Hi, I need you to design our twin-hull autonomous underwater vehicle. Survey and inspection crews keep asking for one machine that can map the seabed for most of a day, then stop and look closely at what it has found. It works to 3,000 m and runs 21 hours at 1.5 m/s, with a 3 m/s dash for catching up or getting clear. It also has to hover, keeping depth and heading. Leave room for 40 kg of survey sensors looking down. We'll build four a year. I'd like each to cost under €450,000 to build, survey sensors not counted.

It travels in a 20-foot container with its cradle and tools, so keep it within 5.4 m long, 2.0 m wide and 1,400 kg. The crane gear on board uses M16 hoist rings and a spreader. Our deck chargers are for 48 V packs, so stay at 48 V, and the supply must carry 4.8 kW with everything running. Recovery is the part people fear. The ship trails a 16 mm line, and the vehicle has to catch it by itself, with nobody in a boat. It's then towed with up to 12 kN, and a wave can snatch at twice that. It must let the line go on command.

Last thing: we can't afford to lose one. If the power, the computer or a seal fails, it has to come up without help and tell us where it is. Crews will service it on a wet deck between dives, so batteries, electronics and thrusters should come out without stripping the whole vehicle. How you make it and who supplies the parts is up to you.

The designer's answer:

## What 3,000 m and 21 hours ask

Sea pressure is 1,025 × 9.81 × 3,000 = 30.2 MPa. Only what must stay dry goes into pressure housings. Everything else floods or is filled with oil.

Eight battery modules of 48 V and 60 Ah hold 23.0 kWh, which is 1,100 W over 21 hours. Sensors and computers take about 300 W. At an assumed 45% drive efficiency, the rest allows 800 × 0.45 / 1.5 = 240 N of drag at cruise. With a fifth of the charge lost to cold and age, that falls to 580 × 0.45 / 1.5 = 174 N.

## Layout

| Question | Chosen | Alternative, and why it loses |
|---|---|---|
| Dry volume | Four housings, 290 across, in flooded hulls | Two dry hulls 456 across need 28 mm walls: about 590 kg for 2.8 m of each, and one leak floods 350 litres |
| Housing metal | Aluminium 7075 | 6061 yields at about 275 MPa, below the 320 worked out below; titanium works against the price |
| Turning | Differential thrust, 2 × 475 N × 0.64 m = 608 N m | Rudders add two wet drives |
| Tow point | Centreline | On one hull's nose, 12 kN × 0.64 m = 7.7 kN m of yaw, far beyond the thrusters |
| Skins | Formed ABS | Laminates need costly moulds for four vehicles a year |

Each hull carries a battery housing ahead of an electronics housing, with 380 mm between their caps for plugs and cables. The hull axes are 1,280 mm apart. The 824 mm gap takes two 290 mm trays, the instrument tray and one aft of it, with a vertical thruster tunnel on each side of the aft one's front end; the tunnel feet end 396 mm from the centreline, and the hulls begin at 412.

A housing has a 145 mm outside radius and a 127 mm bore radius. Its wall is thinnest, 14 mm, at the grooves where the saddles hold it. Taken as a long tube, that section sees 2 × 30.2 × 141² / (141² − 127²) = 320 MPa, against about 480 for 7075. The 57 mm caps see 1.24 × 30.2 × 137² / 57² = 216 MPa in the middle, roughly 390 beside a port, and 2 × 216 = 432 round the anode's thread in the middle of a blank cap. Plate this thick yields at about 440, so that thread has to move towards the rim before release. The caps are therefore the first thing to watch in the pressure test.

## Floating level and hovering

Syntactic foam of 0.42 g/cm³ fills the space round the housings. More of the foam lies above the hull axes than below. Steel trim plates lie low in the noses and at mid-height inside the deck's tail, so weight and pitch are set separately. The aim is 5 kg light, with the centre of buoyancy 20 mm above the centre of gravity.

Two hover propellers should give about 100 N each against 49 N of buoyancy. They stand 385 mm behind the centre of gravity, which costs pitch: 49 × 0.385 = 19 N m against a stiffness of 1,270 × 9.81 × 0.020 = 249 N m/rad tilts the vehicle 4°. Full vertical thrust tilts it about 18°.

## Catching the line and carrying its pull

The deck's leading edges are swept 50° and lead the line to the latch. Its mouth narrows from 124 to 26 mm. The line pushes a sprung jaw aside, and the jaw shuts behind it. The line can still run through the latch, so its end needs a stopper wider than the 26 mm throat, which the ship has to be asked for. Under tow the jaw's tip bears on the latch body, so a pull holds it shut.

In a 24 kN snatch, with the line on the pivot's side of the throat, the stop takes about 14 kN and the pivot about 13 kN. That bends the 16 mm duplex pin with 123 N m / 402 mm³ = 306 MPa, of about 450. A 500 N actuator opens a 20 mm gap, but only once the line is slack.

The latch bolts to the front beam. Alone, spanning 530 mm between bolts, that beam would reach about 118 MPa at its bolt holes in a snatch, and welded 6061 is good for about 115. A spine at the height of the pull leads roughly half of it to the next beam.

Welding holds the frame only to ±3 mm. Pads on the beams are therefore milled to pitch afterwards, and three frames of each hull bolt and dowel to them.

## Thrusters and stern plane

Each main motor gives 15 N m at 950 rpm, or 1.49 kW, straight to a 340 mm propeller. A pair of 7005 bearings takes the 475 N of low-speed thrust. The motor runs in oil. A spring on a rolling diaphragm holds that oil 46 N / 4,360 mm² = 0.1 bar above the sea, and still 0.03 bar once cold has shrunk the oil, so the shaft seal never sees depth.

At 3 m/s the stern plane is sized for 1,000 N acting 85 mm behind its hinge, or 85 N m. The actuator gives 100 N m, 150 at peak. The thruster occupies the hinge line inside the hull, so the actuator sits further forward and works the plane through equal 70 mm levers. The link carries 85 / (0.07 × cos 25°) = 1.34 kN at full swing.

## Coming home after a failure

A 21 kg steel weight hangs on a pin. Dropping it adds 18 kg of lift. Either of two motors, each with its own board and emergency battery, draws the pin on a leak, a lost computer or a flat battery. If all power fails, a magnesium nut corrodes through in about three days. A beacon with its own cells reports the position at the surface.

A flooded electronics housing holds 41 kg of water, 0.64 m out and 0.90 m aft of the centre of gravity, so 1.1 m away. Its 41 × 9.81 × 1.1 = 442 N m against the 249 N m/rad hangs the vehicle at atan(442 / 249) = 61°. Only a nose then breaks the surface, and the mast's beacon stays under water. The nose opposite the flooded housing floats highest, so each nose has a beacon of its own, with its own cells. It screws to the back of the nose bulkhead, 140 mm from the tip, and sends through the ABS.

## Pieces at four vehicles a year

| Pieces | Material | Process, and what it asks of the shape |
|---|---|---|
| Beams, spines, stringers | 6061-T6 | Sawn stock; straight, with drilled holes |
| Hull frames, saddles, webs, trays | 6061-T6 | Laser-cut plate; flat outlines |
| Pressure tubes, caps | 7075-T6 | Turned, hard anodised |
| Latch body, cap, jaw | 6061-T6 | Milled |
| Thruster housings | 6061-T6 | Turned; round, with bearing seats and pilots cut in one chucking |
| Nose and tail shells | ABS | Vacuum-formed in halves |
| Hull skins, deck sheets | ABS | Laser-cut; curved ones bent hot |
| Swept edges, stern plane | HDPE | Routed from plate |
| Propellers, cheeks, stubs | PA12 | Printed from powder |
| Shafts, stock tubes, levers | Stainless 316 | Turned or laser-cut |
| Bushes, nose bulkheads | Acetal | Turned |
| Buoyancy | Foam, syntactic grade | Routed or sawn blocks |

No piece needs an injection mould. Motors, actuators, batteries, connectors and sensors are bought.

ABS moves against aluminium, so I allow 0.4% shrinkage at depth and 0.2% growth in the sun. Each long sheet is fixed at one station and slides in slots under shoulder screws elsewhere.

## Cables, assembly and service

Cables run from the housing caps through ducts in the hull frames, and cross inside the deck to two junction boxes. The deck frame is welded, milled and drilled first. Hull frames, noses, latch, tails, housings, trays and skins follow.

For service, the upper skin and yokes come off and a housing lifts out. A main thruster slides out aft after the outer tail shell, its plug, the propeller and six flange screws are removed. The magnesium nut is renewed from below before each dive. While it is off, nothing else holds up the 21 kg weight. So the cradle, which isn't drawn yet, needs a screw-up rest, which is brought up under the weight's rim before the nut is touched and leaves the nut free in the middle (step 4).

## Check against the brief

| Target | Verdict |
|---|---|
| 3,000 m | To be tested; caps are the most stressed, and the blank ones need their anode thread moved first (step 5) |
| 21 h at 1.5 m/s | To be tested; needs drag below 240 N, or 174 N with cold, aged batteries |
| 3 m/s dash | To be tested; at 50% efficiency needs drag below 2 × 1,490 × 0.5 / 3 = 500 N, the tighter limit |
| Hover | To be tested; tilts 4° while holding depth, and relies on differential thrust for heading |
| 40 kg of sensors | Load met: with all of it at a corner of the tray, one M6 screw takes 392 × 167 / 44 × 750 / 530 = 2.1 kN, of 4.2 kN for the softest A4. Room missed, since the 21 kg now fitted already fill the tray (step 2), and to be checked for each sensor set |
| 5.4 × 2.0 m | Met: 4.83 × 1.74 m |
| 1,400 kg | To be weighed: estimated 1,200 kg, or 1,270 in the trim budget; the drop weight, sensors and foam of steps 1 and 2 add up to 29 + 19 + 31 = 79 kg, which makes 1,349 and leaves 51 kg for the cutter and any longer hulls, still to be worked out |
| M16 lifting | To be tested; six sockets are fitted |
| 48 V, 4.8 kW | Met; two supplies with 80 A fuses carry 2 × 64 × 42 = 5.4 kW, at 80% of the fuses' rating and with the batteries nearly empty |
| Catch a 16 mm line | To be tested at sea, with the stopper fitted; how the vehicle finds the line has to be worked out first |
| 12 kN tow, 24 kN snatch | To be tested by a proof pull; the pin holds by calculation, at 306 of 450 MPa |
| Let go on command | Met on a slack line only; missed under load (step 3) |
| Surface by itself | To be tested for computer loss and an early leak; after total power loss only the 5 kg of trim lifts it until the nut lets go, in about three days; missed if a housing floods whole, about 40 litres against 18 kg of added lift (step 1) |
| Report its position | To be tested; with the mast down, its beacon lies flush in the crown, and with the vehicle tilted a nose's beacon has to clear the water; missed with an electronics housing flooded whole, which leaves the vehicle 41 − 5 − 18 = 18 kg too heavy to come up (step 1) |
| Service between dives | Access met: housings and thrusters come out separately. Handling open: a battery housing weighs about 140 kg and has no lifting points, so it needs slings or eyes for the crane |
| Four a year | Met: simple formers, no injection moulds |
| €450,000 | Not costed, so the parts list must be priced before release; served by ABS skins, 7075 housings, laser-cut plate and printed propellers |

## Next steps

The model that follows has none of these changes yet, and all five hold up its release.

1. Make the drop weight 50 kg, widened into the foam on each side, since (40 × 1.025 − 5) / 0.87 = 41 kg would only just balance a flooded housing. Test that it still falls with the vehicle tilted 61°, and that the higher nose then drains and lifts its beacon clear of the water. The beacon's free end then points aft and down, so test too that it gets a fix.
2. Widen the instrument tray into the deck foam beside it until 40 kg of sensors fit. With step 1 that leaves about (50 − 21) × 0.87 + 19 = 44 kg to float, which takes 44 / (1.025 − 0.42) = 73 litres more foam, in longer hulls if need be; the 5.4 m limit leaves 0.57 m.
3. Fit a cutter at the latch, rated for 3,000 m, that severs the 16 mm line on command. Prove it on a slack line and at 12 kN, with everyone clear of the line.
4. Draw the cradle with its screw-up rest, made for the 50 kg of step 1. Load the rest with that weight before anyone works on the nut.
5. Move the anode's thread in each blank cap to 100 mm from the middle, opposite the relief valve, where the stress round it falls to about 350 MPa.

design.py (build123d, millimetres) builds the pieces and their assembly, and ends with product, the parts list, where each made piece names the folder of its shop programs. Its other words: bodies: what moves as one, the first standing still; joins: how the copies of a body hold; joints: a tree, each at 0 in the pose drawn; stops: copies that meet at the end of a range; loops: pins that close a linkage; followers: pushed along until they touch; springs: their two ends; cables: drawn only; order: each copy with the way it comes from, and how far; show: about six seconds of the product at work; yearly: how many are made in a year; spec: the ratings, loads, sizes and flows of such a product; drives: what moves each axis; tools: tool points with their payload; balances: it walks, flies, swims or balances. Part 1 of 6:

FILE: design.py
"""X points to port, y aft from the tip of the port nose, z up from the keels. w is the height above the hull axes.
Angles round a hull count from outboard, upward. side is 1 to port and -1 to starboard."""

from functools import cache
from math import acos, asin, atan2, cos, degrees, hypot, inf, pi, radians, sin, sqrt, tan
from typing import NamedTuple

from build123d import *


# Hulls
PORT, STARBOARD = SIDES = (1, -1)
HULL_R, HULL_X = 228, 640
AXIS_Z = HULL_R
SKIN = 5
NOSE_SEAM, TAIL_SEAM, SEAM_GAP = 970, 3780, 0.5
NOSE_TIP_R, NOSE_MID_R, NOSE_SLOPES = 60, 680, (40, 13)
TAIL_START, TAIL_RADII, TAIL_SLOPE = 3860, (1500, 900), 22
BOSS_Y, BOSS_LAP, HUB_END, HUB_R, HUB_BLEND, HUB_ROUND = 4350, 20, 290, 82, 200, 4
SPLIT = -16  # where the upper and lower skins meet
CROWN = SPLIT + 90
UPPER_SCREWS, LOWER_SCREWS = (-6, 55, 125), (227, 297)
# Against the frame, ABS shrinks in cold, deep water and grows in the sun. So each long sheet is fixed at one station only,
# and at the others slides in slots under the low heads of shoulder screws
SHRINK, GROWTH, SLIDE_W = 0.004, 0.002, 11
SLIDER_D, SLIDER_L, SLIDER_HEAD, SLIDER_THREAD = 8, SKIN + 0.3, (18, 1.5), 8
VENT_D, NOSE_VENT_Y, TAIL_VENT_Y, TAIL_VENT_ANGLE = 10, 930, 3815, 84  # air leaves at the crowns and water at the keels
# Nose and tail shells are fixed at their tips. At the seams they slide in open slots: 3.4 and 2.3 as they shrink, half that as they grow
NOSE_TIP_SCREWS, TAIL_TIP_SCREWS, NOSE_SCREW_SLOPE = (-50, 50), (-45, 45), 30
NOSE_SLIDERS, TAIL_SLIDERS, SHELL_GAP = (-65, 0, 65), (-70, -30, 30, 70), 1.5
DOME_R, DOME_WALL, DOME_Y, COLLAR_R, COLLAR_Y = 57, 4, 8, 66, (32, 46)
ARRAY_AT, ARRAY_Y, ARRAY_W, ARRAY_FACE_R = -37, (972, 2972), 158, 229

# Deck, swept edges and latch
DECK_TOP, DECK_BOTTOM, DECK_END = 80, -70, 3640
BELLY_FRONT, BELLY_BEND = 945, 20
DECK_TAIL_SLOPE, DECK_TAIL_R = 23, 20
STRIP_W, STRIP_END = 65, 2190
STRIP_VENT = (-24, 2175)  # it lets the air out of the forward spine
WING_BOTTOM, WING_SWEEP, WING_KNEE, WING_ROUNDS, WING_GAP = 15, 50, (94, 676), (20, 12), 0.5
CHEEK_BOTTOM, CHEEK_END, CHEEK_COVE_X = -80, 620, 375
CHEEK_NOSE_X, CHEEK_WALL = 447, ((420, 440), (409, CHEEK_END))
PROBE_AT = (-157, 850)
# The leads of the probe and the jaw's sensor are laid from below in open grooves, and pass the front beam's ducts with their plugs on
PROBE_FLANGE, PROBE_SCREW_R, LEAD_GROOVE_W = (48, 10), 17, 8
LATCH_W, LATCH_Y, LATCH_ROUND = 148, (678, 885), 12
THROAT_W, THROAT_Y, EYE_Y, MOUTH_X = 26, 750, 810, 62
JAW_PIVOT, JAW_TIP, JAW_TAIL, JAW_LEVELS, JAW_SWING = (-46, 735), (20, 765), (-65, 746), (36, 62), 45
LATCH_SCREWS_AT = ((-50, 860), (50, 860))
TUNNEL_AT, TUNNEL_R, TUNNEL_LIP = (290, 2715), 80, 8

# Stern plane and guards
PLANE_Y, HINGE_Y, PLANE_T, PLANE_FLAT_END, PLANE_EDGE = (4230, 4620), 4290, 44, 4380, 4
HORN_X, STUB_END, PLANE_TIP_X, PLANE_GAP = 213, 4342, (488, 424), 6
RING_R, RING_T, RING_Y = 208, 6, (4700, 4750)
STRUT_T, STRUT_ROOT, STRUT_ANGLES = 15, (4374, 4446), (0, 90, 180, 270)

# Frames, beams and foam
FRAME_T, FRAME_R = 20, HULL_R - SKIN - 0.1
SADDLE_PITCH = 690
SADDLE_Y = [1505 + k * SADDLE_PITCH for k in range(4)]
FRAME_Y = [NOSE_SEAM + FRAME_T / 2, *SADDLE_Y, TAIL_SEAM - FRAME_T / 2]
EARED_Y = FRAME_Y[0:5:2]
BAY_Y = [(a + b) / 2 for a, b in zip(FRAME_Y, FRAME_Y[1:])]
BEAM_L, BEAM_W, BEAM_WALL = 720, 50, 6
BEAM_TOP, BEAM_BOTTOM = DECK_TOP - SKIN, DECK_BOTTOM + SKIN
# The welded deck frame holds only 3 either way. So the hull frames' ears lie on pads, which are milled to pitch after welding; then all its holes are drilled
BEAM_PAD, BEAM_PAD_T, BEAM_PAD_BLANK, BEAM_DOWEL_L = (110, 120), 5, 8, 30
EAR_Y = [y + FRAME_T / 2 for y in EARED_Y]
BEAM_Y = [y + BEAM_PAD_T for y in EAR_Y]
EAR_X, BEAM_BOLT_X, BEAM_BOLT_W, BEAM_DOWEL_X, BEAM_DOWEL_W = 240, (265, 335), (-35, 45), 300, (-35, 20)
LIFT_X, LIFT_BLOCK, LIFT_PLUG_D = sum(BEAM_BOLT_X) / 2, (100, 26, 40), 34  # six M16 sockets take swivel hoist rings, under a spreader
WING_BOLT_X, WING_EAR_BOLT_X, WING_BOLT_W = (110, 200), 372, 45
HEEL_BOLT_X, HEEL_BOLT_W, HEEL_BOTTOM, BACKING_W, BACKING_T = 16, (-28, 8), -44, 60, 20
PANEL_SCREW_X, BEAM_DUCT = (80, 210, 340), (100, -5)
SPINE_W, SPINE_H, RIB_X, RIB_T = 80, 50, 170, 12
SPINE_BOTTOM = BEAM_TOP - SPINE_H
BAR_W, BAR_T, STRINGER_R, STRINGER_ANGLES = 40, 10, 211, (8, 213, 288)
RAIL_X, RAIL_W, RAIL_T, DRAIN_AT = 410, 25, 20, 298
YOKE_BOLT_U, YOKE_FOOT, DUCT_IN, DUCT_OUT, DUCT_D = 168, 30, (-183, 5), (176, 0), 40  # the ducts pass a cable's plug, 32 across
MODULE_BOLT_R, FRAME_BORE_R, AFT_BORE_R, TAIL_DOWEL_R, FLOOD_AT, FLOOD_R = 126, 50, 105, 180, 168, 30
# Trim weights lie low in the noses, 1,490 ahead of the centre of gravity, and under the deck's tail, 1,340 behind it, so that weight and pitch are set apart.
# With the foam they float the vehicle's 1,270 kg level and 5 kg light in sea water, its centre of buoyancy 20 above its centre of gravity.
# In water a nose plate weighs 2 kg and a tail plate 0.6: one to three and a half keeps it level, and one tail plate alone pitches it 2 degrees
TRIM_R, TRIM_TOP, TRIM_BOLT_U, TRIM_BOLT_W, TRIM_STACK = 218, -151, 80, -175, {PORT: 10, STARBOARD: 12}
AFT_TRIM, AFT_TRIM_STACK, TRIM_STUD_X, TRIM_STUD_L, TRIM_BACKING = (310, 60, 5), 7, 60, 130, (160, 15, 30)  # the studs take 18 plates
ARRAY_SEAT, ARRAY_H, ARRAY_WALL, ARRAY_BOLT, ARRAY_PLUG_Y = 178, 36, 6, 50, 2540
FOAM_R, CROWN_FOAM, KEEL_FOAM, KEEL_AT, BILGE_FOAM, BILGE_AT = 149, (420, 60), (210, 120), 251, (150, 135), 325
FOAM_GAPS = (10, 6)  # to the frames ahead and astern, since the blocks move with the skins
FOAM_LENGTHS = (430, *(b - a - FRAME_T - sum(FOAM_GAPS) for a, b in zip(SADDLE_Y[2:], FRAME_Y[-2:])))
BOW_FOAM_Y, BILGE_FOAM_Y, CENTRE_FOAM_Y = (1105, 1325), (2985, SADDLE_Y[3] - FRAME_T / 2), (3445, 3575)
BOW_FOAM_R, SHORT_BILGE_AT = FOAM_R - 0.05, (187, BILGE_AT)
SHORT_SIDE_FOAM_L, SHORT_SIDE_FOAM_Y, SPINE_FOAM_L, SPINE_FOAM_Y = 250, (1235, 2270, 2620), 290, (1245, 1540, 1835, 2330, 2630, 2930, 3230)
DECK_FOAM_X, DECK_FOAM_Y = (150, 395), ((1075, 2180), (2265, 2555), (2825, 3560))
DECK_TAIL_FOAM_L, DECK_TAIL_FOAM_X, WEDGE_W, WEDGE_FOOT, WEDGE_L = 230, (-295, 295), 84, 82, 260
DISC_T, NOSE_DISC_R, NOSE_DISC_FLAT, TAIL_DISCS, TAIL_DISC_R = 90, (218, 201, 158), -70, 2, (216, 206)
FLANK_DISC_R, FLANK_DISC_FLAT, FLANK_FOAM_SECTION, FLANK_FOAM_LIFT = (190, 166), 93, (40, 60), 9
NOSE_STACK = (*["Nose foam"] * 4, *["Middle nose foam"] * 2, *["Front nose foam"] * 2)  # forward from the nose frame
TIE_R, TIE_L, TIE_WASHER_T, NUT_T = 72, 880, 2.5, 10.8
NOSE_PLATE_Y = (104, 140)
WEB_T, WEB_ANGLES, WEB_SCREW_R, WEB_FOOT_R = 15, (60, 120, 240, 300), (148, 188), 90

# Pressure housings
TUBE_R, TUBE_BORE_R, TUBE_L = 145, 128, 950  # the lathe swings 300
RAW_BORE_R, RACK_PLAY = TUBE_BORE_R - 1, 2.5  # between its ends the tube stays as extruded: 260 MPa at 3,000 m, and it buckles at 6,000
GROOVE_R, LINER_T, LINER_W, SADDLE_FLARE = 141, 3, 14, 4
GROOVE_AT = (TUBE_L - SADDLE_PITCH) / 2
CAP_FLANGE, CAP_SPIGOT, CAP_BOLT_R, CAP_PORT_R = 25, 32, 137, 70
UNF, UNF_PITCH = 15.875, 1.411  # 5/8-18 UNF port of a wet-mate bulkhead connector
RACK_R, RACK_RING_T, RACK_RAIL, RACK_L, MODULES, PAD_T = 104, 10, 16, 830, 4, 6
RACK_X = RACK_R * sqrt(0.5)
# A battery's rails are runners in the bore. The modules lie on the lower two; sponge strips under the upper two hold them down, and buffers on the blank cap hold them endways
RUNNER, RUNNER_PLAY, BUFFER_R, BUFFER_L = (30, 15), 0.4, 15, 40
RUNNER_ROOT, RUNNER_ANGLES = RAW_BORE_R - RUNNER_PLAY - RUNNER[0], (225, 315, 45, 135)
CHASSIS_W, CHASSIS_T, CHASSIS_Z = 176, 5, (75, 870)
CHASSIS_TOP = -RACK_X + RACK_RAIL / 2 + CHASSIS_T
BOARD_SIZE, BOARD_Z, BOARD_HOLES, BOARD_LIFT = (130, 90, 1.6), 490, (118, 78), 8

# Main thruster, z aft from the front face of the tail boss
MOTOR_R, STATOR_R, SEAT_R, ROTOR_R, ROTOR_SEAT_R, SHAFT_R = 53, 47, 65, 27, 15, 10
PILOT_R, LAND_R, GLUE_GAP = 48.5, 47.5, 0.05  # the motor tube steps down from its pilots to the O-rings' lands and the stator's seat
MOTOR_TUBE_Z, STATOR_Z, ROTOR_Z, SUPPORT_Z = (10, 232), (45, 200), (55, 190), (205, 248)
FRONT_BEARING_Z, PAIR_Z, SEAL_Z, RADIAL_SCREW_Z, PILOT_L = (31, 40), (214, 238), (247, 270, 277), (19, 223), 14
SHIM_T, SHIM_NIP = 0.5, 0.04  # the shim is chosen to suit the bearings' width
CHAMBER_Z, CHAMBER_R, CAN_R, FLANGE_T, FLANGE_BOLT_R, PORT_Z = -70, 39.5, 56, 14, 72, -40
BOSS_LENGTH = HUB_END - FLANGE_T
SPOT_FACE = (40, 6)  # under the bulkhead socket, whose hexagon is 29 across its corners: it takes a box spanner of 36
COVER_Z, COVER_BOLT_R, DIAPHRAGM_Z, PLUNGER_T, PISTON_R, CONE_BOLT_R = (-142, -130), 50.5, -87.5, 16, 35, 41
LIP_R, LIP_H, BEAD_R, BEAD_H = 42.5, 2, 45, 3.5  # the diaphragm's rim is nipped on a lip, and its bead is shut in outside that
CROSS_PIN, PIN_FIT = 8, 0.02  # an m6 pin goes into a hole that is reamed this much under size
DRIVE_PIN_Z, SHAFT_END, PROP_HUB_Z, BLADE_Z, SPINNER_END = 303, 380, (293, 395), 372, 430
MAIN_BLADE = ((28, 46, 20), (60, 58, 17), (100, 58, 13), (135, 46, 9), (160, 30, 5.5), (170, 14, 3.5))  # radius, chord, thickness
HOVER_BLADE = ((11, 20, 8), (35, 30, 5.5), (60, 34, 3.5), (76, 24, 2.5))
MAIN_PITCH, HOVER_PITCH, BLADE_POSE = 240, 80, {PORT: 108, STARBOARD: 76}

# Plane drive, hover thrusters and releases
STOCK_R, STOCK_BORE_R, PLANE_SHAFT_R, BUSH_L, BUSH_FLANGE = 18, 14.5, 12.5, 25, 2
BLOCK_X, BLOCK_BOLT_W, TANG_X, TANG_FLAT, TANG_SCREW_X = (522, 558), 32, 120, 10, (145, 190)
TANG_PLATE_Y, TANG_PLATE_SCREW_Y = (-14, 88), (30, 72)
LEVER_X, LEVER_T, LEVER_L, LINK_T, CRANK_Y = 562, 15, 70, 6, 4125
SQUARE, SQUARE_PLAY, SQUARE_L, END_WASHER_T = 18, 0.03, LEVER_T - 0.5, 4
SHOULDER_L, STUB_GAP = 8, 1.5
BRACKET_X, BRACKET_T, BRACKET_H, BRACKET_SCREW_W = 593, 15, 100, 36
SPIDER_W, SPIDER_T, SPIDER_LEGS, TUNNEL_OUTER_R, TUNNEL_FOOT_R, TUNNEL_SCREW_R = -24, 15, (30, 150, 270), 92, 106, 98
HOVER_HUB_Z, HOVER_WASHER_T = (-49, -21), 2
ROD_W, LATCH_STROKE, PIN_STROKE, ACTUATOR_NOSE, ROD_OUT = 49, 10, 20, 30, 34
REED_X, REED_W, REED_SLANT, REED_L, REED_DEPTH = 39, 30, 7.5, 38, 130
WEIGHT_Y, WEIGHT_R, WEIGHT_TOP, WEIGHT_FLOOR, RELEASE_BOTTOM, PIN_W, RELEASE_Y = 2420, 135, -22, -48, -20, 2, (-35, 85)
TRAY_W, TRAY_T, TRAY_Y = 290, 6, ((1210, 2160), (2755, 3500))
TRAY_BOTTOM = SPINE_BOTTOM - TRAY_T


class Unit(NamedTuple):
    """A bought unit in its case: a cylinder if length is 0. It stands at x, y on two screws, span apart."""
    x: float
    y: float
    width: float
    length: float
    height: float
    span: float
    screw: float = 6
    plugs: tuple = ((270, 0),)  # the angle at which each points, and its offset from the middle


# Under the trays; those that reach the belly look through it
LOOKS_DOWN = TRAY_BOTTOM - DECK_BOTTOM
OUTLETS = (*((a, s) for a in (270, 90) for s in (-60, 0, 60)), *((a, s) for a in (0, 180) for s in (-40, 0, 40)))
TO_RIGHT = ((0, 0),)
WET = {"Forward junction box": Unit(0, 1280, 160, 120, 70, 120, plugs=OUTLETS), "Camera": Unit(-60, 1520, 80, 0, LOOKS_DOWN, 50),
       "Lamp": Unit(60, 1520, 70, 0, LOOKS_DOWN, 44), "Multibeam sounder": Unit(0, 1690, 200, 190, LOOKS_DOWN, 160),
       "Doppler log": Unit(0, 1885, 126, 0, LOOKS_DOWN, 90, plugs=TO_RIGHT), "Inertial unit": Unit(0, 2060, 170, 0, 82, 130, plugs=TO_RIGHT),
       "Aft junction box": Unit(0, 2950, 160, 120, 70, 120, plugs=OUTLETS), "Depth sensor": Unit(-60, 3170, 44, 0, 70, 26), "Arming switch": Unit(60, 3170, 44, 0, 70, 26),
       "Acoustic modem": Unit(0, 3250, 100, 0, LOOKS_DOWN, 70, plugs=TO_RIGHT), "Beacon": Unit(-50, 3400, 64, 0, LOOKS_DOWN, 40, plugs=TO_RIGHT)}
SHORE_SOCKETS = [Unit(s * 110, 2790, 50, 0, LOOKS_DOWN, 30) for s in SIDES]
HUNG = [*WET.values(), *SHORE_SOCKETS]
TRANSDUCER = Unit(95, 3400, 80, 0, 45, 50)  # on the aft tray, looking up through the deck
# The mast (port) and the main switch (starboard) stand behind the front bulkheads and end flush in the crowns
BOW_CASE, BOW_CASE_Y, BOW_CASE_TOP, BOW_NECK_D, BOW_PLUG_W = (56, 52), 34, 215, 40, 160
BOW_FLANGE, BOW_SCREW_X, BOW_SCREW_W = (100, 8), 40, (115, -75)
MAST_D, MAST_L, MAST_STROKE, BEACON_L, BEACON_STUD = 30, 310, 250, 130, 12  # a beacon with a strobe is the mast's tip
# On the chassis of each electronics housing; y runs along the tube
DRY = {"Contactor": Unit(-30, 150, 60, 0, 65, 40, 4), "Converter": Unit(36, 160, 56, 110, 28, 40, 4),
       "Thruster drive": Unit(0, 290, 126, 110, 45, 100, 4), "Hover drive": Unit(0, 395, 100, 64, 30, 80, 4),
       "Computer": Unit(0, 620, 116, 116, 70, 90, 4), "Emergency battery": Unit(0, 740, 124, 72, 40, 100, 4),
       "Fan": Unit(-33, 207, 50, 44, 40, 36, 4), "Desiccant": Unit(0, 820, 100, 40, 20, 80, 4)}
LEAK_PROBE, LEAK_LEAD_X = Unit(0, 548, 36, 20, 50, 24, 4), -45  # it hangs under the chassis
PROBE_R, PROBE_H = 15, 20  # the one in each battery housing stands low on the far rack ring
# Grommets: hole, bore, length
GROMMETS = {"Frame grommet": (DUCT_D, 24, FRAME_T), "Beam grommet": (25, 14, BEAM_WALL), "Tunnel grommet": (16, 7, 11), "Small grommet": (12, 5, BEAM_WALL)}

# Standard screws: pitch, clearance hole, socket head across
PITCH = {3: 0.5, 4: 0.7, 5: 0.8, 6: 1, 8: 1.25, 10: 1.5, 12: 1.75}
CLEARANCE = {3: 3.4, 4: 4.5, 5: 5.5, 6: 6.6, 8: 9, 10: 11, 12: 13.5}
HEAD = {3: 5.5, 4: 7, 5: 8.5, 6: 10, 8: 13, 10: 16, 12: 18}
SUNK_HEAD = 2.24
UP, DOWN, FORE, AFT, TO_PORT, TO_STARBOARD = (0, 0, 1), (0, 0, -1), (0, -1, 0), (0, 1, 0), (1, 0, 0), (-1, 0, 0)
ON_FLOOR = (Align.CENTER, Align.CENTER, Align.MIN)


# ---------------------------------------------------------------- modelling helpers
class Bore(NamedTuple):
    """A hole that enters at `at` and runs `along`. A counterbore or spot face is `head` across and `seat` deep."""
    kind: str
    d: float
    at: tuple
    along: tuple
    depth: float
    through: bool = True
    head: float = 0
    seat: float = 0
    pitch: float = 0


def plain(d, at, along, depth, through=True):
    return Bore("plain", d, at, along, depth, through)


def reamed(d, at, along, depth, through=True):
    return Bore("reamed", d, at, along, depth, through)


def clear(m, at, along, depth):
    return plain(CLEARANCE[m], at, along, depth)


def sunk(m, at, along, depth):
    return Bore("sunk", CLEARANCE[m], at, along, depth, head=SUNK_HEAD * m)


def counterbored(m, at, along, depth, seat):
    return Bore("counterbored", CLEARANCE[m], at, along, depth, head=HEAD[m] + 1.5, seat=seat)


def tapped(m, at, along, depth, through=False, pitch=0, head=0, seat=0):
    return Bore("tapped", m, at, along, depth, through, head, seat, pitch or PITCH[m])


def tap_drill(hole):
    return round((hole.d - hole.pitch) * 10 + 0.01) / 10


def mouth(hole, depth=0):
    """The plane across a hole, `depth` inside it, with z pointing out."""
    way = Vector(hole.along).normalized()
    return Plane(Vector(hole.at) + way * depth, z_dir=-way)


def drill(holes):
    """Takes the holes out of the piece that is being built. A blind thread is drilled three pitches deeper."""
    cutters = []
    for h in holes:
        r, wall = h.d / 2, []
        if h.kind == "sunk":
            wall += [(h.head / 2 + 1, 1), (r, r - h.head / 2)]
        elif h.seat:
            wall += [(h.head / 2, 1), (h.head / 2, -h.seat), (r, -h.seat)]
        else:
            wall += [(r, 1)]
        if h.through:
            wall += [(r, -h.depth - 1), (0, -h.depth - 1)]
        else:
            wall += [(r, -h.depth)]
            if h.kind == "tapped":
                r = tap_drill(h) / 2
                wall += [(r, -h.depth), (r, -h.depth - 3 * h.pitch)]
            wall += [(0, wall[-1][1] - 0.6 * r)]
        section = Face(Wire.make_polygon([(x, 0, z) for x, z in [(0, 1), *wall]]))
        cutters.append(mouth(h) * (Rot(0, 0, 35) * Solid.revolve(section, 360, Axis.Z)))
    add(cutters, mode=Mode.SUBTRACT)


def outline(*corners):
    """A face through corners (x, y); a third number rounds that corner, a negative one chamfers it."""
    with BuildSketch() as face:
        Polygon(*[c[:2] for c in corners], align=None)
        for x, y, size in (c for c in corners if len(c) == 3):
            corner = face.vertices().sort_by_distance((x, y, 0))[0]
            fillet(corner, size) if size > 0 else chamfer(corner, -size)
    return face.sketch


def half_section(*corners):
    """The section of a round piece, from corners (radius, z), ready to revolve about Z."""
    return Plane.XZ * outline(*corners)


def seal_groove(r, root, z, width):
    """Corners of an O-ring groove in a spigot of radius r, in the order of rising z."""
    return (r, z), (root, z), (root, z + width), (r, z + width)


def polar(r, angle, z=0):
    return r * cos(radians(angle)), r * sin(radians(angle)), z


def circle_of(count, start=0):
    return [start + 360 * k / count for k in range(count)]


def rim_taps(m, r, angles, depth, z=0):
    return [tapped(m, polar(r, a, z), polar(-1, a), depth) for a in angles]


def sliding_slot(x, y, fixed, width=SLIDE_W):
    """Round what stands at x, y on the frame, in a sheet that is fixed at the station `fixed`."""
    with BuildSketch() as slot:
        with Locations((x, y + (SHRINK - GROWTH) * (y - fixed) / 2)):
            SlotCenterToCenter((SHRINK + GROWTH) * abs(y - fixed), width, rotation=90) if abs(y - fixed) > BEAM_W else Circle(width / 2)
    return slot.sketch


def open_slot(y, fixed):
    """A sliding slot that runs out at the sheet's edge."""
    with BuildSketch() as slot:
        add(sliding_slot(0, y, fixed))
        with Locations((0, y)):
            Rectangle(SLIDE_W, FRAME_T, align=(Align.CENTER, Align.MIN if y > fixed else Align.MAX))
    return slot.sketch


def hull_gap(w):
    """Half the gap between the hulls at height w."""
    return HULL_X - sqrt(HULL_R ** 2 - w ** 2)


# ---------------------------------------------------------------- hull forms
def nose_arcs():
    """The nose's three tangent arcs: centre (radius, y), size, and the slopes between which each runs."""
    steep, gentle = map(radians, NOSE_SLOPES)
    last = (HULL_R - NOSE_TIP_R * cos(steep) - NOSE_MID_R * (cos(gentle) - cos(steep))) / (1 - cos(gentle))
    arcs, r, y = [], 0, 0
    for size, a, b in ((NOSE_TIP_R, pi / 2, steep), (NOSE_MID_R, steep, gentle), (last, gentle, 0)):
        centre = (r - size * cos(a), y + size * sin(a))
        arcs.append((centre, size, a, b))
        r, y = centre[0] + size * cos(b), centre[1] - size * sin(b)
    return arcs


def nose_radius(y, inset=0):
    for (r0, y0), size, _, slope in nose_arcs():
        if y <= y0 - (size - inset) * sin(slope):
            return r0 + sqrt((size - inset) ** 2 - (y0 - y) ** 2)
    return HULL_R - inset


def cone_radius(y, inset=0):
    """The radius of the tail's straight cone."""
    (first, second), half, slope = TAIL_RADII, radians(TAIL_SLOPE / 2), radians(TAIL_SLOPE)
    start_y = TAIL_START + first * sin(half) + second * (sin(slope) - sin(half))
    start_r = HULL_R - first * (1 - cos(half)) - second * (cos(half) - cos(slope))
    return start_r - (y - start_y) * tan(slope) - inset / cos(slope)


@cache
def nose_form(inset, end):
    with BuildPart() as nose:
        with BuildSketch():
            with BuildLine():
                for centre, size, a, b in nose_arcs():
                    arc = CenterArc(centre, size - inset, -degrees(a), degrees(a - b))
                Polyline(arc @ 1, (HULL_R - inset, end), (0, end), (0, inset))
            make_face()
        revolve(axis=Axis.Y)
    return nose.part


@cache
def tail_form(inset, start, end):
    with BuildPart() as tail:
        with BuildSketch():
            with BuildLine():
                edge = Line((HULL_R - inset, start), (HULL_R - inset, TAIL_START))
                for size in TAIL_RADII:
                    edge = JernArc(edge @ 1, edge % 1, size - inset, TAIL_SLOPE / 2)
                Polyline(edge @ 1, (cone_radius(end, inset), end), (0, end), (0, start), (HULL_R - inset, start))
            make_face()
        revolve(axis=Axis.Y)
    return tail.part


def shell_screw(r, y, angle, slope=0):
    """A flush screw in a shell whose axis is Y, `angle` from its crown; the wall rises aft by `slope`."""
    out = Vector(sin(radians(angle)), 0, cos(radians(angle)))
    return sunk(6, out * r + Vector(0, y, 0), Vector(0, sin(radians(slope)), 0) - out * cos(radians(slope)), SKIN)


def vent(y, angle, d=VENT_D):
    screw = shell_screw(HULL_R, y, angle)
    return plain(d, screw.at, screw.along, SKIN)


NOSE_SCREW_Y = nose_arcs()[1][0][1] - NOSE_MID_R * sin(radians(NOSE_SCREW_SLOPE))
TAIL_SCREW_Y = BOSS_Y + BOSS_LAP / 2 + 1
NOSE_SHELL_HOLES = [shell_screw(nose_radius(NOSE_SCREW_Y), NOSE_SCREW_Y, a, NOSE_SCREW_SLOPE) for a in NOSE_TIP_SCREWS]
TAIL_SHELL_HOLES = [shell_screw(cone_radius(TAIL_SCREW_Y), TAIL_SCREW_Y, a, -TAIL_SLOPE) for a in TAIL_TIP_SCREWS]
NOSE_SLIDER_Y, TAIL_SLIDER_Y = NOSE_SEAM - FRAME_T / 2, TAIL_SEAM + FRAME_T / 2
NOSE_SLOT, TAIL_SLOT = open_slot(NOSE_SLIDER_Y, NOSE_SCREW_Y), open_slot(TAIL_SLIDER_Y, TAIL_SCREW_Y)
NOSE_VENTS = [vent(NOSE_VENT_Y, s * SPLIT) for s in SIDES]
TAIL_VENTS = [vent(TAIL_VENT_Y, s * TAIL_VENT_ANGLE) for s in SIDES]
STOCK_HOLE_R = STOCK_R + 1


def under_shell(holes, y0, depth):
    """The threads under a pair of shells, in a round piece whose z starts at y0; the first shell's crown lies on x."""
    taps = []
    for crown in (0, 180):
        for h in holes:
            at, way = Vector(h.at) + Vector(h.along) * (SKIN + 0.1), Vector(h.along)
            angle = crown + degrees(atan2(at.X, at.Z))
            taps.append(tapped(6, polar(hypot(at.X, at.Z), angle, at.Y - y0), polar(-hypot(way.X, way.Z), angle, way.Y), depth))
    return taps


def nose_shell(front):  # in halves on flush screws, since a whole nose is too deep to draw
    with BuildPart() as shell:
        add(nose_form(0, NOSE_SEAM - SHELL_GAP))
        add(nose_form(SKIN, NOSE_SEAM), mode=Mode.SUBTRACT)
        split(bisect_by=Plane.XY.offset(SEAM_GAP / 2))
        if front:
            split(bisect_by=Plane.ZX.offset(front))
        for angle in NOSE_SLIDERS:
            extrude(Rot(0, angle, 0) * Pos(0, 0, HULL_R) * NOSE_SLOT, amount=2 * SKIN, both=True, mode=Mode.SUBTRACT)
        drill(NOSE_SHELL_HOLES + NOSE_VENTS)
    return shell.part


def make_nose_shell():
    return nose_shell(0)


def make_dome_shell():
    return nose_shell(COLLAR_Y[1] + SEAM_GAP)


def tail_shell(stock_hole):  # in halves on flush screws
    with BuildPart() as shell:
        add(tail_form(0, TAIL_SEAM + SHELL_GAP, BOSS_Y + BOSS_LAP))
        add(tail_form(SKIN, TAIL_SEAM, BOSS_Y + 2 * BOSS_LAP), mode=Mode.SUBTRACT)
        split(bisect_by=Plane.XY.offset(SEAM_GAP / 2))
        if stock_hole:
            with Locations((0, HINGE_Y)):
                Hole(STOCK_HOLE_R)
        for angle in TAIL_SLIDERS:
            extrude(Rot(0, angle, 0) * Pos(0, 0, HULL_R) * TAIL_SLOT, amount=2 * SKIN, both=True, mode=Mode.SUBTRACT)
        drill(TAIL_SHELL_HOLES + TAIL_VENTS)
    return shell.part


def make_outer_tail_shell():
    return tail_shell(False)


def make_inner_tail_shell():
    return tail_shell(True)


# Hull skins as patches (from angle, to angle, from y); each runs to the tail seam
SKIN_Y, SKIN_FIXED_Y, SKIN_FIXED_ANGLES = (NOSE_SEAM + 1.5, TAIL_SEAM - 5), SADDLE_Y[0], (UPPER_SCREWS[1], LOWER_SCREWS[0])
DECK_ANGLES = [180 - degrees(asin(w / HULL_R)) for w in (DECK_TOP, DECK_BOTTOM)]
ARRAY_EDGE = 360 + 2 * ARRAY_AT - SPLIT
UPPER_SKIN = ((SPLIT, DECK_ANGLES[0], SKIN_Y[0]), (DECK_ANGLES[0], SPLIT + 180, DECK_END + 1))
LOWER_SKIN = ((SPLIT + 180.05, DECK_ANGLES[1], DECK_END + 1), (DECK_ANGLES[1], ARRAY_EDGE, SKIN_Y[0]), (ARRAY_EDGE, SPLIT + 359.95, ARRAY_Y[1] + 7))


def skin_sliders(angles):
    return [(a, y) for y in FRAME_Y[:-1] for a in angles if y != SKIN_FIXED_Y or a not in SKIN_FIXED_ANGLES]


def skin_slot(y):
    return open_slot(y, SKIN_FIXED_Y) if y == FRAME_Y[0] else sliding_slot(0, y, SKIN_FIXED_Y)


LOWER_OPENINGS = [(a, skin_slot(y)) for a, y in skin_sliders(LOWER_SCREWS)]
UPPER_OPENINGS = [*((a, skin_slot(y)) for a, y in skin_sliders(UPPER_SCREWS)), (90, sliding_slot(0, EAR_Y[0] + BOW_CASE_Y, SKIN_FIXED_Y, BOW_NECK_D + 4))]


def skin_screw_holes(side):
    return [shell_screw(HULL_R, SKIN_FIXED_Y, side * (90 - a)) for a in SKIN_FIXED_ANGLES]


def upper_skin_holes(side):
    """With a vent over each yoke, and one ahead of the aft bulkhead."""
    return [skin_screw_holes(side)[0], *(vent(y, 0) for y in (*SADDLE_Y, FRAME_Y[-1] - FRAME_T / 2 - VENT_D / 2))]


def lower_skin_holes(side):
    """With a drain in each bay, beside the keel."""
    return [skin_screw_holes(side)[1], *(vent(y, side * (90 - DRAIN_AT), 20) for y in BAY_Y)]


def hull_skin(patches, openings, holes, side):
    with BuildPart() as skin:
        for first, last, front in patches:
            with BuildSketch(Plane.XY.rotated((0, -first if side == PORT else last - 180, 0))):
                with Locations((HULL_R - SKIN, front)):
                    Rectangle(SKIN, SKIN_Y[1] - front, align=Align.MIN)
            revolve(axis=Axis((0, 0, 0), FORE), revolution_arc=last - first)
        for angle, opening in openings:
            extrude(Rot(0, side * (90 - angle), 0) * Pos(0, 0, HULL_R) * opening, amount=2 * SKIN, both=True, mode=Mode.SUBTRACT)
        drill(holes(side))
    return skin.part


def make_port_upper_skin():
    return hull_skin(UPPER_SKIN, UPPER_OPENINGS, upper_skin_holes, PORT)


def make_starboard_upper_skin():
    return hull_skin(UPPER_SKIN, UPPER_OPENINGS, upper_skin_holes, STARBOARD)


def make_port_lower_skin():
    return hull_skin(LOWER_SKIN, LOWER_OPENINGS, lower_skin_holes, PORT)


def make_starboard_lower_skin():
    return hull_skin(LOWER_SKIN, LOWER_OPENINGS, lower_skin_holes, STARBOARD)


# ---------------------------------------------------------------- hull frames: x outboard, y up
FACE = FRAME_T / 2


def frame_hole(make, size, at, **more):
    return make(size, (at[0], at[1], FACE), DOWN, FRAME_T, **more)


def stringer_taps(m, offsets):
    return [tapped(m, Vector(polar(STRINGER_R, a)) + Vector(polar(s, a + 90)), polar(-1, a), 2 * m + 1) for a in STRINGER_ANGLES for s in offsets]


END_SCREWS = (-10, 10)
EAR_HOLES = [*(frame_hole(tapped, 12, (x - HULL_X, w), through=True) for x in BEAM_BOLT_X for w in BEAM_BOLT_W),
             *(frame_hole(reamed, 10 - PIN_FIT, (BEAM_DOWEL_X - HULL_X, w)) for w in BEAM_DOWEL_W)]
RAIL_TAPS = [tapped(6, (RAIL_X - HULL_X, BEAM_TOP - RAIL_T, 0), FORE, 13), tapped(6, (RAIL_X - HULL_X, BEAM_BOTTOM + RAIL_T, 0), AFT, 13)]
MODULE_BOLTS = [polar(MODULE_BOLT_R, a) for a in (30, 150, 210, 330)]
TAIL_DOWELS = [polar(TAIL_DOWEL_R, a) for a in (30, 330)]  # with those in the bosses, they keep the plane's four bushes in line
BULKHEAD_HOLES = [*stringer_taps(6, END_SCREWS), *(frame_hole(clear, 12, at) for at in MODULE_BOLTS)]
AFT_BULKHEAD_HOLES = [*BULKHEAD_HOLES, *(frame_hole(reamed, 10.05, at) for at in TAIL_DOWELS)]
FRONT_BULKHEAD_HOLES = [*BULKHEAD_HOLES, *EAR_HOLES, *RAIL_TAPS, frame_hole(clear, 12, (WING_EAR_BOLT_X - HULL_X, WING_BOLT_W)),
                        *rim_taps(6, FRAME_R, UPPER_SCREWS + LOWER_SCREWS, 13),
                        *(frame_hole(tapped, 6, (s * BOW_SCREW_X, w), through=True) for s in SIDES for w in BOW_SCREW_W)]
SADDLE_HOLES = [*stringer_taps(8, (0,)), *RAIL_TAPS, *rim_taps(6, FRAME_R, UPPER_SCREWS[:1] + LOWER_SCREWS, 13),
                *(tapped(10, (s * YOKE_BOLT_U, BEAM_TOP, 0), FORE, 23) for s in SIDES),
                *(tapped(8, Vector(polar(ARRAY_SEAT, ARRAY_AT)) + Vector(polar(s * ARRAY_BOLT, ARRAY_AT + 90)), polar(-1, ARRAY_AT), 16) for s in SIDES)]
BEAM_SADDLE_HOLES = SADDLE_HOLES + EAR_HOLES
YOKE_HOLES = [*(clear(10, (s * YOKE_BOLT_U, BEAM_TOP + YOKE_FOOT, 0), FORE, YOKE_FOOT) for s in SIDES), *rim_taps(6, FRAME_R, UPPER_SCREWS[1:], 13)]
SADDLE_R = GROOVE_R + 0.8 * LINER_T  # the liner is squeezed by a fifth, fills 81% of its groove, and still grips when the housing shrinks 0.5 across at depth


def arc_window(r, middle, spread, width):
    return SlotArc(CenterArc((0, 0), r, middle - spread, 2 * spread), width)


YOKE_WINDOW = arc_window(180, 90, 38, 34)
AFT_WINDOWS = [Circle(AFT_BORE_R), *(arc_window(158, middle, 38, 56) for middle in (90, 270))]
FRONT_WINDOWS = [Circle(FRAME_BORE_R), Pos(0, FLOOD_AT) * Circle(FLOOD_R)]


def hull_frame(holes, ear, windows=(), array=True):
    """A bulkhead if it has windows, or else a saddle."""
    with BuildPart() as frame:
        with BuildSketch():
            Circle(FRAME_R)
            if ear:  # it reaches in to x = ear, and is notched for the two deck rails
                add(outline((0, BEAM_BOTTOM), (0, BEAM_TOP), (ear - HULL_X, BEAM_TOP, 6), (ear - HULL_X, BEAM_BOTTOM, 6)))
                with Locations(*((RAIL_X - HULL_X, w) for w in (BEAM_TOP, BEAM_BOTTOM))):
                    Rectangle(RAIL_W + 0.6, 2 * RAIL_T, mode=Mode.SUBTRACT)
            for angle in STRINGER_ANGLES:
                with PolarLocations(STRINGER_R, 1, angle):
                    Rectangle(2 * BAR_T, BAR_W + 0.6, align=(Align.MIN, Align.CENTER), mode=Mode.SUBTRACT)
            if array:
                with PolarLocations(ARRAY_SEAT, 1, ARRAY_AT):
                    Rectangle(2 * ARRAY_H, ARRAY_W + 1, align=(Align.MIN, Align.CENTER), mode=Mode.SUBTRACT)
            if windows:
                add(windows, mode=Mode.SUBTRACT)
            else:  # flared above, so that a housing lifts out, and its liner touches only in the seat
                u, w, _ = polar(SADDLE_R, -SADDLE_FLARE)
                lip = u + (HULL_R - w) * tan(radians(SADDLE_FLARE))
                Circle(SADDLE_R, mode=Mode.SUBTRACT)
                add(outline((-u, w), (u, w), (lip, HULL_R), (-lip, HULL_R)), mode=Mode.SUBTRACT)
                with Locations((0, BEAM_TOP)):
                    Rectangle(2 * HULL_R, HULL_R, align=(Align.CENTER, Align.MIN), mode=Mode.SUBTRACT)
            with Locations(DUCT_IN, DUCT_OUT):
                Circle(DUCT_D / 2, mode=Mode.SUBTRACT)
        extrude(amount=FACE, both=True)
        drill(holes)
    return frame.part


def make_front_bulkhead():
    return hull_frame(FRONT_BULKHEAD_HOLES, ear=EAR_X, windows=FRONT_WINDOWS)


def make_aft_bulkhead():
    return hull_frame(AFT_BULKHEAD_HOLES, ear=None, windows=AFT_WINDOWS, array=False)


def make_saddle():
    return hull_frame(SADDLE_HOLES, ear=RAIL_X - RAIL_W / 2)


def make_beam_saddle():
    return hull_frame(BEAM_SADDLE_HOLES, ear=EAR_X)


def make_yoke():
    neck, toe, foot = YOKE_BOLT_U - 14, YOKE_BOLT_U + 20, BEAM_TOP + YOKE_FOOT
    with BuildPart() as yoke:
        with BuildSketch():
            add(outline((-toe, BEAM_TOP), (toe, BEAM_TOP), (toe, foot, 4), (neck, foot, 4), (neck, HULL_R), (-neck, HULL_R), (-neck, foot, 4), (-toe, foot, 4)))
            Circle(FRAME_R, mode=Mode.INTERSECT)
            Circle(SADDLE_R, mode=Mode.SUBTRACT)
            add(YOKE_WINDOW, mode=Mode.SUBTRACT)
            with Locations((0, FRAME_R)):  # air passes here to the vent
                SlotOverall(40, 12, mode=Mode.SUBTRACT)
        extrude(amount=FACE, both=True)
        drill(YOKE_HOLES)
    return yoke.part


TIE_ANGLES, TRIM_BOLTS = circle_of(3, CROWN), [(s * TRIM_BOLT_U, TRIM_BOLT_W) for s in SIDES]
NOSE_FRAME_HOLES = [*rim_taps(6, FRAME_R, [c + a for c in (CROWN, CROWN + 180) for a in NOSE_SLIDERS], 17),
                    *(frame_hole(tapped, 12, at, through=True) for at in [*MODULE_BOLTS, *TRIM_BOLTS, *(polar(TIE_R, a) for a in TIE_ANGLES)])]
WEB_SCREW_HOLES = [sunk(8, polar(r, a, -FACE), UP, FRAME_T) for a in WEB_ANGLES for r in WEB_SCREW_R]
BRACKET_SCREW_HOLES = [sunk(8, (BRACKET_X + BRACKET_T / 2 - HULL_X, s * BRACKET_SCREW_W, -FACE), UP, FRAME_T) for s in SIDES]
TAIL_FRAME_HOLES = [*rim_taps(6, FRAME_R, [c + a for c in (0, 180) for a in TAIL_SLIDERS], 13), *WEB_SCREW_HOLES, *BRACKET_SCREW_HOLES,
                    *(frame_hole(tapped, 12, at, through=True) for at in MODULE_BOLTS), *(frame_hole(reamed, 10 - PIN_FIT, at) for at in TAIL_DOWELS)]


def make_nose_frame():
    with BuildPart() as frame:
        with BuildSketch():
            Circle(FRAME_R)
            Circle(FRAME_BORE_R, mode=Mode.SUBTRACT)
            with PolarLocations(FLOOD_AT, 4):  # lightening and flooding holes
                Circle(FLOOD_R, mode=Mode.SUBTRACT)
        extrude(amount=FACE, both=True)
        drill(NOSE_FRAME_HOLES)
    return frame.part


def make_tail_frame():
    with BuildPart() as frame:
        with BuildSketch():
            Circle(FRAME_R)
            for centre, r in (((50, 0), 65), ((-135, 0), 55), ((0, 150), 50), ((0, -150), 50), (DUCT_OUT, DUCT_D / 2)):  # lightening, flooding and cable holes
                with Locations(centre):
                    Circle(r, mode=Mode.SUBTRACT)
        extrude(amount=FACE, both=True)
        drill(TAIL_FRAME_HOLES)
    return frame.part


TRIM_HOLES = [frame_hole(clear, 12, at) for at in TRIM_BOLTS]


def make_trim_weight():
    with BuildPart() as weight:
        with BuildSketch() as segment:
            Circle(TRIM_R)
            split(bisect_by=Plane.XZ.offset(-TRIM_TOP))
            fillet([v for v in segment.vertices() if abs(v.Y - TRIM_TOP) < 0.01], 5)
        extrude(amount=FACE, both=True)
        drill(TRIM_HOLES)
    return weight.part


# Bars lie along z, with y pointing out of the hull
STRINGER_Y, RAIL_Y = (NOSE_SEAM, TAIL_SEAM), (NOSE_SEAM, EAR_Y[2])
STRINGER_MID_HOLES = [sunk(8, (0, BAR_T, y), FORE, BAR_T) for y in SADDLE_Y]
STRINGER_END_HOLES = [sunk(6, (x, BAR_T, y), FORE, BAR_T) for y in (FRAME_Y[0], FRAME_Y[-1]) for x in END_SCREWS]
EDGE_SCREW_Y = [y + s * (b - a) / 6 for y, a, b in zip(BAY_Y, FRAME_Y, SADDLE_Y) for s in (-1, 1)]
RAIL_SCREW_HOLES = [sunk(6, (0, RAIL_T, y), FORE, RAIL_T) for y in FRAME_Y[:-1]]
RAIL_HOLES = [*RAIL_SCREW_HOLES, *(tapped(6, (0, RAIL_T, y), FORE, RAIL_T, True) for y in EDGE_SCREW_Y)]


def flat_bar(section, ends, holes):
    with BuildPart() as bar:
        with BuildSketch(Plane.XY.offset(ends[0])):
            Rectangle(*section, align=(Align.CENTER, Align.MIN))
        extrude(amount=ends[1] - ends[0])
        drill(holes)
    return bar.part


def make_stringer():
    return flat_bar((BAR_W, BAR_T), STRINGER_Y, STRINGER_MID_HOLES + STRINGER_END_HOLES)


def make_deck_rail():
    return flat_bar((RAIL_W, RAIL_T), RAIL_Y, RAIL_HOLES)


ARRAY_BOLTS = [(s * ARRAY_BOLT, y) for y in SADDLE_Y[:3] for s in SIDES]
ARRAY_BLOCK_Y = (ARRAY_Y[0] + FACE, ARRAY_Y[1] - FACE)
ARRAY_BLOCK_SCREWS = [sunk(6, (s * ARRAY_BOLT, 0, y), AFT, ARRAY_WALL) for y in ARRAY_BLOCK_Y for s in SIDES]
ARRAY_RAIL_HOLES = [*ARRAY_BLOCK_SCREWS, *(clear(8, (x, 0, y), AFT, ARRAY_WALL) for x, y in ARRAY_BOLTS), plain(25, (0, 0, ARRAY_PLUG_Y), AFT, ARRAY_WALL)]
ARRAY_BLOCK_HOLES = [tapped(6, (s * ARRAY_BOLT, ARRAY_WALL, 0), AFT, 14) for s in SIDES]
ARRAY_HOLES = [counterbored(8, (x, 48, y), FORE, 48 - ARRAY_WALL, 24) for x, y in ARRAY_BOLTS]


def array_section(face_r):
    with BuildSketch() as section:
        with Locations((0, -ARRAY_SEAT)):
            Circle(face_r)
        with Locations((0, ARRAY_WALL)):
            Rectangle(ARRAY_W - 2 * ARRAY_WALL - 1, HULL_R, align=(Align.CENTER, Align.MIN), mode=Mode.INTERSECT)
    return section.sketch


def make_array_rail():
    with BuildPart() as rail:
        with BuildSketch(Plane.XY.offset(ARRAY_Y[0])):
            Rectangle(ARRAY_W, ARRAY_H, align=(Align.CENTER, Align.MIN))
            with Locations((0, ARRAY_WALL)):
                Rectangle(ARRAY_W - 2 * ARRAY_WALL, ARRAY_H, align=(Align.CENTER, Align.MIN), mode=Mode.SUBTRACT)
        extrude(amount=ARRAY_Y[1] - ARRAY_Y[0])
        drill(ARRAY_RAIL_HOLES)
    return rail.part


def make_array_end_block():
    with BuildPart() as block:
        extrude(array_section(ARRAY_FACE_R + 1), amount=FACE, both=True)
        drill(ARRAY_BLOCK_HOLES)
    return block.part


def make_flank_array():
    front, back = ARRAY_Y[0] + FRAME_T + 0.5, ARRAY_Y[1] - FRAME_T - 0.5
    with BuildPart() as array:
        extrude(Pos(0, 0, front) * array_section(ARRAY_FACE_R), amount=back - front, dir=UP)
        with Locations(Plane((0, ARRAY_WALL, ARRAY_PLUG_Y), z_dir=FORE)):
            Cylinder(10, 24, align=ON_FLOOR)  # plug
        drill(ARRAY_HOLES)
    return array.part


# ---------------------------------------------------------------- buoyancy
def foam_section(width, base):
    """A block that lines the skin, in x and z; it lies along y."""
    with BuildSketch() as section:
        Circle(FRAME_R)
        Circle(FOAM_R, mode=Mode.SUBTRACT)
        with Locations((0, base)):
            Rectangle(width, HULL_R, align=(Align.CENTER, Align.MIN), mode=Mode.INTERSECT)
    return section.sketch


@cache
def foam_block(size, length):
    with BuildPart() as block:
        extrude(Plane.XZ * foam_section(*size), amount=length, dir=AFT)
    return block.part


def make_crown_foam():
    return foam_block(CROWN_FOAM, FOAM_LENGTHS[1])


def make_short_crown_foam():
    return foam_block(CROWN_FOAM, FOAM_LENGTHS[0])


def make_aft_crown_foam():
    return foam_block(CROWN_FOAM, FOAM_LENGTHS[2])


def make_keel_foam():
    return foam_block(KEEL_FOAM, FOAM_LENGTHS[1])


def make_short_keel_foam():
    return foam_block(KEEL_FOAM, FOAM_LENGTHS[2])


def make_short_bilge_foam():
    return foam_block(BILGE_FOAM, FOAM_LENGTHS[2])


def make_bilge_foam():
    return foam_block(BILGE_FOAM, BILGE_FOAM_Y[1] - BILGE_FOAM_Y[0])


def make_bow_foam():
    """It fills the hull ahead of the battery housing."""
    with BuildPart() as block:
        Cylinder(BOW_FOAM_R, BOW_FOAM_Y[1] - BOW_FOAM_Y[0], align=ON_FLOOR)
    return block.part


DECK_FOAM_SECTION = (DECK_FOAM_X[1] - DECK_FOAM_X[0], BEAM_TOP - BEAM_BOTTOM - 1)
SIDE_FOAM_SECTION = (HULL_X - FOAM_R - 0.5 - RAIL_X + RAIL_W / 2, BEAM_TOP - BEAM_BOTTOM - 2 * RAIL_T - 1)  # between the deck rails
SPINE_FOAM_SECTION = (DECK_FOAM_X[0] - SPINE_W / 2 - 4, SPINE_H - 3)  # beside the spines, above the trays
CENTRE_FOAM_SECTION = (2 * DECK_FOAM_X[0] - 8, TRAY_BOTTOM - BEAM_BOTTOM - 2)  # under the aft tray's end


def foam_slab(section, length):
    with BuildPart() as block:
        Box(section[0], length, section[1])
    return block.part


def deck_foam(ends):
    return foam_slab(DECK_FOAM_SECTION, ends[1] - ends[0])


def make_side_foam():
    return foam_slab(SIDE_FOAM_SECTION, FOAM_LENGTHS[1])


def make_short_side_foam():
    return foam_slab(SIDE_FOAM_SECTION, SHORT_SIDE_FOAM_L)


def make_flank_foam():
    """It lies inside the outboard stringer, above the cables."""
    return foam_slab(FLANK_FOAM_SECTION, FOAM_LENGTHS[1])


def make_spine_foam():
    return foam_slab(SPINE_FOAM_SECTION, SPINE_FOAM_L)


def make_centre_foam():
    return foam_slab(CENTRE_FOAM_SECTION, CENTRE_FOAM_Y[1] - CENTRE_FOAM_Y[0])


def make_forward_deck_foam():
    return deck_foam(DECK_FOAM_Y[0])

def make_middle_deck_foam():
    return deck_foam(DECK_FOAM_Y[1])


def make_aft_deck_foam():
    return deck_foam(DECK_FOAM_Y[2])


DISC_HOLES = [plain(25, (0, 0, DISC_T), DOWN, DISC_T), *(plain(14, polar(TIE_R, a, DISC_T), DOWN, DISC_T) for a in circle_of(3))]


def nose_disc(r):
    """Cut flat below, so that it lifts from above the axis."""
    with BuildPart() as disc:
        with BuildSketch():
            Circle(r)
            split(bisect_by=Plane.YZ.offset(NOSE_DISC_FLAT))
        extrude(amount=DISC_T)
        drill(DISC_HOLES)
    return disc.part


def make_nose_foam():
    return nose_disc(NOSE_DISC_R[0])


def make_middle_nose_foam():
    return nose_disc(NOSE_DISC_R[1])


def make_front_nose_foam():
    return nose_disc(NOSE_DISC_R[2])


# Slots for the tail webs and the actuator's bracket, by the ends of their centre lines, and a round hole for the cables
SLOT_W, SLOT_ROOT_R, CABLE_WAY = 20, 113, (*DUCT_OUT, DUCT_D / 2 + 3)
TAIL_SLOTS = [*([polar(r, a)[:2] for r in (SLOT_ROOT_R, HULL_R)] for a in WEB_ANGLES), [(BRACKET_X + BRACKET_T / 2 - HULL_X, s * BRACKET_H / 2) for s in SIDES]]


def tail_disc(r):
    with BuildPart() as disc:
        with BuildSketch():
            Circle(r)
            for start, end in TAIL_SLOTS:
                SlotCenterPoint((Vector(start) + Vector(end)) / 2, end, SLOT_W, mode=Mode.SUBTRACT)
            with Locations(CABLE_WAY[:2]):
                Circle(CABLE_WAY[2], mode=Mode.SUBTRACT)
        extrude(amount=DISC_T)
    return disc.part


def make_tail_foam():
    return tail_disc(TAIL_DISC_R[0])


def make_aft_tail_foam():
    return tail_disc(TAIL_DISC_R[1])


WEDGE_Y = TAIL_SEAM + FRAME_T + (TAIL_DISCS + 1) * DISC_T
WEDGE = ((0, WEDGE_FOOT), (WEDGE_L, WEDGE_FOOT), (WEDGE_L, 128), (WEDGE_L / 2, 173), (0, 198))  # aft from the discs, and out from the axis


KEY_WAY = (HULL_X - sum(BLOCK_X) / 2, 0, 14)  # for the key of the stock's set screw


def flank_disc(r):
    """It lies behind the tail's discs, inboard of the webs and the plane's drive."""
    with BuildPart() as disc:
        with BuildSketch():
            Circle(r)
            split(bisect_by=Plane.YZ.offset(FLANK_DISC_FLAT))
            with Locations(KEY_WAY[:2]):
                Circle(KEY_WAY[2], mode=Mode.SUBTRACT)
        extrude(amount=DISC_T)
    return disc.part


def make_tail_flank_foam():
    return flank_disc(FLANK_DISC_R[0])


def make_aft_flank_foam():
    return flank_disc(FLANK_DISC_R[1])


def make_tail_wedge_foam():
    """One lies between the upper webs and one between the lower, clear of the thruster and the plane's drive."""
    with BuildPart() as wedge:
        extrude(outline(*WEDGE), amount=WEDGE_W / 2, both=True)
    return wedge.part


# ---------------------------------------------------------------- nose tip and dome: z is the product's y
COLLAR_BORE_R, COLLAR_SCREW_R, SONAR_SCREW_R = 44, 51, 24
# A beacon stands behind each bulkhead, outboard and above the axis: with the other hull's electronics flooded, the vehicle hangs at 61 degrees and this nose floats highest.
# Both bulkheads are tapped for either hull
NOSE_BEACON, NOSE_BEACON_STUD, NOSE_BEACON_R, NOSE_BEACON_ANGLES = (25, 75), 20, 88, {PORT: 30, STARBOARD: -30}
COLLAR_SCREW_HOLES = [sunk(5, polar(COLLAR_SCREW_R, a, NOSE_PLATE_Y[1]), DOWN, NOSE_PLATE_Y[1] - NOSE_PLATE_Y[0]) for a in circle_of(3, 60)]
SONAR_SCREW_HOLES = [sunk(5, polar(SONAR_SCREW_R, a, NOSE_PLATE_Y[1]), DOWN, NOSE_PLATE_Y[1] - NOSE_PLATE_Y[0]) for a in (90, 270)]
NOSE_PLATE_HOLES = [*under_shell(NOSE_SHELL_HOLES, 0, 17), *COLLAR_SCREW_HOLES, *SONAR_SCREW_HOLES,
                    *(tapped(10, polar(NOSE_BEACON_R, a, NOSE_PLATE_Y[1]), DOWN, NOSE_BEACON_STUD + 2) for a in NOSE_BEACON_ANGLES.values()),
                    *(clear(12, polar(TIE_R, a, NOSE_PLATE_Y[1]), DOWN, NOSE_PLATE_Y[1] - NOSE_PLATE_Y[0]) for a in circle_of(3))]
